**Kick-off: weldable BNC coaxial vacuum feedthrough**

Builders of vacuum chambers want to bring one coaxial signal through the wall without tying the cable's shield to the chamber. That tie makes a ground loop, which buries small detector signals. They plug a BNC cable in on the air side and clamp a wire to the bare conductor inside.

**Volume and price:** 2,000 a year, as a middle-priced catalogue item.

**Air side**
- Takes 50 ohm BNC plugs to IEC 61169-8, with pins of 1.32 to 1.37 mm. A pin enters with 8.9 N at most and is held with at least 0.56 N.
- Bears the rated cable pull of 445 N.

**Wall**
- Welded from the vacuum side into a Ø16.55 mm hole with a thin weld lip.
- Walls are up to 10 mm thick. The jack's 10.52 mm free length must stay clear of them.

**Vacuum side**
- The conductor fits our customers' 2.4 mm wire connectors, which need 10 mm of clear length. It bears 20 N sideways at its end.
- The shield can be reached for a lead.
- Nothing reaches more than 25 mm past the weld.

**Electrical**
- 500 V DC between any two of conductor, shield and chamber; 3 A.
- VSWR of 1.1 at most at 100 MHz, from the plug's reference plane to the end of the shield.

**Environment**
- Air at 1 bar against chambers at 1e-10 mbar; helium leak below 1e-9 mbar l/s.
- -150 to 450 °C with the cable unplugged, through repeated bakes.

**Our shop:** we are a precision vacuum-component maker. Tooling has to pay back within a few thousand pieces. Hand work is limited to loading, simple setting and testing; nobody can tune each seal.

## Design

**What the plug and the wall leave open**

The BNC standard fixes the front: outside, bores, lugs, reference plane and socket position. The hole fixes the largest diameter, and the wire connectors fix a Ø2.4 conductor. What remains is how to hold three conductors apart, leak-tight, through 450 °C bakes.

The loads are small except one. The atmosphere pushes with 0.101 N/mm² × 214 mm² = 22 N. For a clumsy plug I allow three times the insertion limit, 27 N, on the centre contact. The cable pull is 445 N, and it must cross the insulator that floats the shield.

Polymer seals are out at 450 °C. Matched glass is cheap, but it begins to strain around 440 °C, which the bakes exceed. I choose alumina brazed to Kovar, the iron-nickel-cobalt alloy whose expansion is near alumina's over the bake range.

**Two ceramics, one behind the other**

One ceramic carries the pin inside the shell, and a second carries the shell inside a weldable sleeve. I could put both at the same place along the axis and save about 5 mm. The shell's wall would then be caught between them and couldn't give as the braze cools. The 25 mm reach doesn't need the saving, so the outer ring's seal on the shell lies 11 to 15 mm from the mouth, and the inner insulator's collar lies at 16 to 20 mm.

The sleeve runs from 15 to 23 mm, where its edge is welded. A 10 mm wall then has its air face at 13 mm, clear of the jack's 10.52. The ceramic ring ends at 18 mm, so 5 mm of thin sleeve separates it from the weld.

Filling the shell with alumina would be the simplest inner insulator. With a permittivity of 9.6, the line would be 60/√9.6 × ln(8.3/2.4) = 24 ohm. Over the 17.9 mm behind the reference plane that gives a VSWR near 1.2 at 100 MHz, which misses the target. So the insulator is a thin Ø4.5 tube with air round it, and only a 4 mm collar fills the bore. The open stretches come to roughly 50 to 67 ohm. Under the collar a Ø2.4 pin would give 30 ohm; necked to Ø2 it gives 44. I hold every stretch between 40 and 70 ohm so that fast edges meet no deep step.

**Keeping the joints closed as they cool**

Above about 430 °C the alloy expands much faster than alumina. From the braze's freezing point it shrinks about 0.17% more in total. Where metal lies outside, it grips: sleeve on ring, shell on collar, and a cupped washer on the insulator's tail. Under the outer ring the metal lies inside and pulls away. I bore the shell there to Ø9, which leaves a wall of 0.325 mm. The pull on the joint is then 0.0017 × 138,000 × 0.325/4.66 = 16 MPa. The 0.675 mm wall used further back would double it.

That joint also closes in the furnace, by about 0.01 mm a side. Metallising and plating take 0.029 mm. Filler needs 0.02 mm or more, so the ring's bore is 0.15 mm over the shell on the diameter. With the 0.1 mm used elsewhere, only 0.011 mm a side would be left when hot.

The pin is fixed only at the washer and is free to grow through the insulator. The room round its neck opens to the air side, so no gas is trapped toward the vacuum.

**A socket that goes through the furnace**

Beryllium copper makes the better spring, but it would lose its temper in the braze and again in bakes. I cut the socket into the Kovar pin itself. It is drilled 1.4, slit into two fingers, and closed after brazing to a throat of 1.1. The plug's pin then bears in the hollow of each finger, clear of the slit's edges.

The bore is 5.5 mm deep but the slit runs 11 mm. The solid part behind the bore supplies about three quarters of the bending; a slit that stopped at the bore would be four times as stiff. I estimate 3.6 N a finger with the largest plug pin. The lead-in stands at 20° less the 4° of closing, so at a friction of 0.17 the pin enters with 2 × 3.6 × tan(16° + 9.6°) = 3.5 N. With dry, rough metal at 0.63 it needs 8.1 N.

**Making 2,000 a year**

The four metal pieces are turned. The shell comes from bar with a band left standing, from which the lugs are milled, so there are no lug joints. It is bored from both ends because the plug's stop rib stands between the bores. The pin starts as ground rod at its final diameter, and wire EDM cuts the slit. The sleeve is cut from tube.

The inner insulator is pressed isostatically, turned before firing, and ground only on collar, tail and end face. Its bore stays as fired, at 2.6 mm, 0.1 mm a side clear of the pin. The outer ring is dry pressed, so it has no undercut along the axis; its bore and outside are ground. Bar, tube, rod and 72/28 silver-copper filler are bought, and no finished units.

**Loading the furnace**

The shell stands mouth down in a graphite jig whose steps set the height of every piece but the washer, which rests on the inner insulator. The inner insulator drops in, then the pin, with its open socket on a centring peg, then the washer. The outer ring slides on from the rear, since its 9.8 bore can't pass the 11 mm span of the lugs. The sleeve follows. Filler rings sit in the insulators' rear chamfers, in the outer ring's relief and on the washer, all on the upper side; foil lies under the washer. One vacuum run at about 820 °C makes all the joints. Then a hollow cone closes the fingers over a mandrel, and each piece is tested.

**Against the memo**

- *Plug fit:* drawn inside the standard's limits. I must check its axial sizes against the current sheet before the first lot.
- *Insertion, 8.9 N:* to be tested. As drawn it takes up to 8.1 N, depending on friction; at the rough end a slightly tighter throat could pass the limit.
- *Holding, 0.56 N:* to be tested. As drawn, the smallest pin at a friction of 0.10 gives 2 × 0.10 × 2.9 = 0.58 N, which leaves almost nothing for tolerances, so every socket is gauged. The throat's tolerance must first be worked out from both force limits.
- *Cable pull, 445 N:* 47 MPa in the thin wall, 18 MPa in the sleeve, about 4 MPa of shear in the outer ring's brazes and 75 MPa in each lug. The 0.625 mm wall at the lugs' roots, which the standard's diameters dictate, is estimated just to reach yield at 345 MPa. There is no margin: before release a detailed sum must show that the roots hold, or the shell needs a stronger alloy. A proof pull must then settle it.
- *Wall and hole:* met. The Ø16.5 sleeve enters the hole, and the free length clears a 10 mm wall by 2.5 mm.
- *Wire connector:* met, with 12.75 mm of full diameter.
- *Side load, 20 N:* not yet shown. The pin sees 20 × 13.25/1.36 = 195 MPa against a yield of 345, and the ceramic tail 20 × 17.25/3.98 = 87 MPa against about 300, but the brazing stress at the washer's skirt comes on top. That joint must be worked out under both.
- *Shield lead:* met. The shell's rear rim stands free, 3.25 mm past the weld.
- *Reach, 25 mm:* met at 20.75.
- *500 V:* the smallest open gap is 2.1 mm, from washer to shell rim, and each ceramic has over 4 mm of surface path. Withstand is to be tested.
- *3 A:* not fully shown; the pin's few milliohms give about 0.05 W, but the socket's contact resistance after bakes must still be measured and added.
- *VSWR:* estimated at 1.01 at 100 MHz, to be tested.
- *Vacuum and leak rate:* to be tested on every piece.
- *-150 to 450 °C:* the materials bear the bakes, but Kovar can change phase in deep cold, so each lot must be tested at -150 °C. The ends of the brazed laps are the weak spot: I estimate elastic peaks of 100 MPa or more there, at or above what metallising bears. I rely on soft filler and slow cooling to relax them. A sum that includes the filler's yielding must show this, or the metal at the laps' ends must be thinned; repeated bakes with leak tests must then confirm it.
- *Price:* not costed. The tooling is a press die, an isostatic mould and graphite jigs; its payback within a few thousand pieces isn't shown. Both need quotes before release.

design.py (build123d, millimetres) builds the pieces and their assembly, and ends with product, the parts list, where each made piece names the folder of its shop programs. Its other words: bodies: what moves as one, the first standing still; joins: how the copies of a body hold; order: each copy with the way it comes from, and how far; stands: false if it is held, hung or bolted down; mounted: what a wall, door or bench holds; set: formed after fitting; part_of: the larger machine; yearly: how many are made in a year; spec: the ratings, loads, sizes and flows of such a product.

FILE: design.py
"""Weldable BNC coaxial vacuum feedthrough with a floating shield: 50 ohm, 500 V, 3 A."""
from math import radians, tan

from build123d import *

# Sizes named _AT count along the axis from the jack's mouth.
BRAZE_PLAY = 0.1  # on the diameter, for metallising and silver-copper braze
EDGE = 0.1  # edge break and lead-in

# Shell with its lugs: BNC jack to IEC 61169-8
SHELL_D, SHELL_L = 9.65, 26.25
MOUTH_D = 8.4
CONTACT_D, TAPER_AT, CONTACT_AT = 8.13, 6.2, 7  # grips the plug's outer contact
REFERENCE_AT = 8.4  # the standard's reference plane
STOP_D = 7  # bore of the rib that stops the plug
THIN_D, THIN_AT = 9, 9.4  # a thin wall that gives under the outer insulator as the braze cools
COLLAR_SEAT_D, COLLAR_SEAT_AT = 8.3, 15.8
LUG_D, LUG_SPAN, LUG_AT = 1.95, 11, 4.25

# Centre pin: its socket takes the 1.32 to 1.37 plug pin of IEC 61169-8
PIN_D, PIN_END_AT, PIN_CHAMFER = 2.4, 43.75, 0.5
SOCKET_AT = 3.25
PIN_L = PIN_END_AT - SOCKET_AT
SOCKET_D, SOCKET_BORE, TIP_D = 2.15, 1.4, 1.9  # sized to the standard
SOCKET_L, SOCKET_DEPTH = 5.2, 5.5
LEAD_IN_D, LEAD_IN_ANGLE = 1.7, 20  # a dry plug pin enters with less than 8.9 N
LEAD_IN_L = (LEAD_IN_D - SOCKET_BORE) / 2 / tan(radians(LEAD_IN_ANGLE))
SLIT_W, SLIT_L = 0.5, 11  # parts the socket into two spring fingers
CLOSE_L, CLOSE_ANGLE = 2.5, 4  # the fingers' tips are bent in to a throat of 1.1
NECK_D = 2  # under the collar, balances the line to about 50 ohm

# Seal washer: cupped, so that its thin skirt shrinks onto the inner insulator
WASHER_D, WASHER_END_AT, WASHER_R = 4.5, 30.5, 0.5
WASHER_T, SKIRT_BORE, SKIRT_L = 2, 3.85, 1.5
WASHER_BORE = PIN_D + BRAZE_PLAY

# Inner insulator
TUBE_D, NOSE_AT = 4.5, 3.5  # the nose of IEC 61169-8, which shrouds the socket
TUBE_BORE = 2.6  # clears the pin as fired
FINGER_ROOM_D, FINGER_ROOM_L = 2.8, 7
COLLAR_AT, COLLAR_L = 16, 4
COLLAR_D = COLLAR_SEAT_D - BRAZE_PLAY
TAIL_D, TAIL_AT = SKIRT_BORE - BRAZE_PLAY, WASHER_END_AT - WASHER_T
TAIL_L, TAIL_TAPER_L = 2, 1  # the skirt's seat runs out without a notch
ROOT_R = 0.4  # inside corners of the ceramics
FILLER_CHAMFER = 0.5  # holds a ring of braze wire

# Outer insulator and weld sleeve
SLEEVE_D, SLEEVE_BORE, SLEEVE_L, SLEEVE_AT = 16.5, 15.5, 8, 15
RING_D, RING_AT = SLEEVE_BORE - BRAZE_PLAY, 11
RING_L = 7
RING_PLAY = 0.15  # wider than the other braze gaps, since the shell grows into it in the furnace
RING_BORE = SHELL_D + RING_PLAY
RELIEF_D = 11  # keeps the shell's seal ahead of the sleeve's
BARE_L = SLEEVE_AT - RING_AT

ON_BASE = (Align.CENTER, Align.CENTER, Align.MIN)


def rim(part, d, z):
    """The circular edge of diameter d at height z."""
    return [e for e in part.edges().filter_by(GeomType.CIRCLE)
            if abs(2 * e.radius - d) < 0.001 and abs(e.arc_center.Z - z) < 0.001]


def make_shell():
    """Jack and shield, in one with the bayonet lugs; the mouth is at z = 0."""
    with BuildPart() as shell:
        Cylinder(SHELL_D / 2, SHELL_L, align=ON_BASE)
        with Locations((0, 0, LUG_AT)):
            Cylinder(LUG_D / 2, LUG_SPAN, rotation=(0, 90, 0))
        with BuildSketch(Plane.XZ):
            Polygon((0, 0), (MOUTH_D / 2, 0), (MOUTH_D / 2, TAPER_AT),
                    (CONTACT_D / 2, CONTACT_AT), (CONTACT_D / 2, REFERENCE_AT),
                    (STOP_D / 2, REFERENCE_AT), (STOP_D / 2, THIN_AT),
                    (THIN_D / 2, THIN_AT), (THIN_D / 2, SLEEVE_AT),
                    (COLLAR_SEAT_D / 2, COLLAR_SEAT_AT), (COLLAR_SEAT_D / 2, SHELL_L), (0, SHELL_L), align=None)
        revolve(axis=Axis.Z, mode=Mode.SUBTRACT)
        chamfer(rim(shell, MOUTH_D, 0) + rim(shell, COLLAR_SEAT_D, SHELL_L) + rim(shell, SHELL_D, SHELL_L), EDGE)
    return shell.part


def make_centre_pin(close_angle=CLOSE_ANGLE):
    """Conductor; the socket's tip is at z = 0. A plug's pin lies in the hollow of each finger
    and spreads it 0.12, against 3.3 N."""
    with BuildPart() as pin:
        with BuildSketch(Plane.XZ):
            Polygon((SOCKET_BORE / 2, CLOSE_L), (SOCKET_D / 2, CLOSE_L), (SOCKET_D / 2, SOCKET_L),
                    (PIN_D / 2, SOCKET_DEPTH), (PIN_D / 2, PIN_L), (0, PIN_L),
                    (0, SOCKET_DEPTH), (SOCKET_BORE / 2, SOCKET_DEPTH), align=None)
        revolve(axis=Axis.Z)
        chamfer(rim(pin, PIN_D, PIN_L), PIN_CHAMFER)
        with BuildSketch(Plane.XY.offset(COLLAR_AT - SOCKET_AT)):
            Circle(PIN_D / 2)
            Circle(NECK_D / 2, mode=Mode.SUBTRACT)
        extrude(amount=COLLAR_L, mode=Mode.SUBTRACT)
        with BuildSketch(Plane.YZ):
            SlotOverall(2 * SLIT_L, SLIT_W, rotation=90)
        extrude(amount=PIN_D, both=True, mode=Mode.SUBTRACT)
        for z, outside, bore in ((0, TIP_D, LEAD_IN_D), (LEAD_IN_L, SOCKET_D, SOCKET_BORE),
                                 (CLOSE_L, SOCKET_D, SOCKET_BORE)):
            with BuildSketch(Location((0, (z - CLOSE_L) * tan(radians(close_angle)), z))):
                Circle(outside / 2)
                Circle(bore / 2, mode=Mode.SUBTRACT)
                split(bisect_by=Plane.ZX.offset(SLIT_W / 2))
        mirror(loft(ruled=True), Plane.XZ)
    return pin.part


def make_inner_insulator(stock=0):
    """Collared tube; the collar's front is at z = 0. Stock lies on the faces that are ground."""
    nose, tail = NOSE_AT - COLLAR_AT, TAIL_AT - COLLAR_AT
    collar_d, tail_d = COLLAR_D + 2 * stock, TAIL_D + 2 * stock
    with BuildPart() as tube:
        with BuildSketch(Plane.XZ):
            Polygon((0, nose), (TUBE_D / 2, nose), (TUBE_D / 2, tail - TAIL_L - TAIL_TAPER_L),
                    (tail_d / 2, tail - TAIL_L), (tail_d / 2, tail + stock), (0, tail + stock), align=None)
        revolve(axis=Axis.Z)
        Cylinder(collar_d / 2, COLLAR_L, align=ON_BASE)
        Hole(TUBE_BORE / 2)
        with Locations((0, 0, nose)):
            Cylinder(FINGER_ROOM_D / 2, FINGER_ROOM_L, align=ON_BASE, mode=Mode.SUBTRACT)
        fillet(rim(tube, TUBE_D, 0) + rim(tube, TUBE_D, COLLAR_L), ROOT_R)
        chamfer(rim(tube, collar_d, COLLAR_L), FILLER_CHAMFER + stock)
        chamfer(rim(tube, collar_d, 0), EDGE + stock)
        chamfer(rim(tube, tail_d, tail + stock), EDGE + 2 * stock)
        chamfer(rim(tube, TUBE_D, nose), EDGE)
    return tube.part


def make_seal_washer():
    """Seals the pin to the inner insulator's tail, round it and on its end face, which is at z = 0."""
    with BuildPart() as washer:
        with Locations((0, 0, -SKIRT_L)):
            Cylinder(WASHER_D / 2, SKIRT_L + WASHER_T, align=ON_BASE)
            Cylinder(SKIRT_BORE / 2, SKIRT_L, align=ON_BASE, mode=Mode.SUBTRACT)
        Hole(WASHER_BORE / 2)
        fillet(rim(washer, WASHER_D, WASHER_T), WASHER_R)
    return washer.part


def make_outer_insulator(stock=0):
    """Ring that floats the shield; the air side is at z = 0. Stock lies on the faces that are ground."""
    outside, bore = RING_D + 2 * stock, RING_BORE - 2 * stock
    with BuildPart() as ring:
        Cylinder(outside / 2, RING_L, align=ON_BASE)
        with Locations((0, 0, RING_L)):
            CounterBoreHole(bore / 2, RELIEF_D / 2, RING_L - BARE_L)
        fillet(rim(ring, RELIEF_D, BARE_L), ROOT_R)
        chamfer(rim(ring, outside, RING_L), FILLER_CHAMFER + stock)
        chamfer(rim(ring, outside, 0) + rim(ring, bore, 0) + rim(ring, bore, BARE_L), EDGE + stock)
    return ring.part


def make_weld_sleeve():
    """Thin tube whose rear edge is welded into the chamber's wall."""
    with BuildPart() as sleeve:
        Cylinder(SLEEVE_D / 2, SLEEVE_L, align=ON_BASE)
        Hole(SLEEVE_BORE / 2)
    return sleeve.part


AXIS_Z = SLEEVE_D / 2
LYING = (-90, 0, 0)

if __name__ == "__main__":
    assembly = Compound(children=[
        Location((0, 0, AXIS_Z), LYING) * make_shell(),  # Shell-1
        Location((0, COLLAR_AT, AXIS_Z), LYING) * make_inner_insulator(),  # Inner insulator-1
        Location((0, SOCKET_AT, AXIS_Z), LYING) * make_centre_pin(),  # Centre pin-1
        Location((0, TAIL_AT, AXIS_Z), LYING) * make_seal_washer(),  # Seal washer-1
        Location((0, RING_AT, AXIS_Z), LYING) * make_outer_insulator(),  # Outer insulator-1
        Location((0, SLEEVE_AT, AXIS_Z), LYING) * make_weld_sleeve(),  # Weld sleeve-1
    ])

ALLOY, ALUMINA = "nickel alloy Kovar", "ceramic Al2O3"
METAL = {"material": ALLOY, "finish": "#b9b9b9 nickel"}
CERAMIC = {"material": ALUMINA, "finish": "light grey ceramic"}
REAR = [0, 1, 0]

product = {
    "name": "BNC coaxial vacuum feedthrough",
    "yearly": 2000,
    "pieces": {
        "Shell": {"folder": "shell", **METAL},
        "Inner insulator": {"folder": "inner_insulator", **CERAMIC},
        # The open socket is centred on a peg of the brazing jig; its tips are closed afterwards
        "Centre pin": {"folder": "centre_pin", **METAL, "set": True},
        "Seal washer": {"folder": "seal_washer", **METAL},
        "Outer insulator": {"folder": "outer_insulator", **CERAMIC},
        "Weld sleeve": {"folder": "weld_sleeve", **METAL},
    },
    "bodies": {"feedthrough": ["Shell-1"]},
    "joins": [
        # One run in the vacuum furnace, mouth down in a graphite jig: shell, both insulators, pin and sleeve
        # each stand on a step of it. The rings and foil of Ag72Cu28 filler are not drawn
        ["Inner insulator-1", "Shell-1", "braze"],
        ["Seal washer-1", "Inner insulator-1", "braze"],
        ["Centre pin-1", "Seal washer-1", "braze"],
        ["Outer insulator-1", "Shell-1", "braze"],
        ["Weld sleeve-1", "Outer insulator-1", "braze"],
    ],
    "order": [
        {"put": ["Shell-1"]},
        {"put": ["Inner insulator-1"], "from": REAR, "travel": 25},
        {"put": ["Centre pin-1"], "from": REAR, "travel": 35},
        {"put": ["Seal washer-1"], "from": REAR, "travel": 20},
        {"put": ["Outer insulator-1"], "from": REAR, "travel": 35},
        {"put": ["Weld sleeve-1"], "from": REAR, "travel": 35},
    ],
    "stands": False,
    "mounted": ["Weld sleeve-1"],
    "part_of": "vacuum chamber",
    "spec": {
        "size": [SLEEVE_D, PIN_END_AT, SLEEVE_D],
        "grams": 11,
        "mates": [
            ["Shell-1", "BNC jack", [0, 0, AXIS_Z], [0, -1, 0]],
            ["Weld sleeve-1", "weld end 16.5", [0, SLEEVE_AT + SLEEVE_L, AXIS_Z], REAR],  # a trade size
            ["Centre pin-1", "contact pin 2.4", [0, PIN_END_AT, AXIS_Z], REAR],
        ],
        "vacuum": ["Weld sleeve-1", "Outer insulator-1", "Shell-1", "Inner insulator-1", "Seal washer-1", "Centre pin-1"],
        "mbar": 1e-10, "bar": 1, "bake_c": 450, "range_c": [-150, 450],  # air against vacuum; nothing flows
        "volts": 500, "amps": 3, "ohms": 50,
        "loads": [  # the bayonet's rated pull of 445 N, the plug's push, and the atmosphere
            *[{"on": "Shell-1", "newtons": 222.5, "way": [0, -1, 0],
               "at": [side * (SHELL_D + LUG_SPAN) / 4, LUG_AT, AXIS_Z]} for side in (1, -1)],
            {"on": "Centre pin-1", "newtons": 27, "way": REAR},
            {"on": "Outer insulator-1", "newtons": 22, "way": REAR},
        ],
    },
}
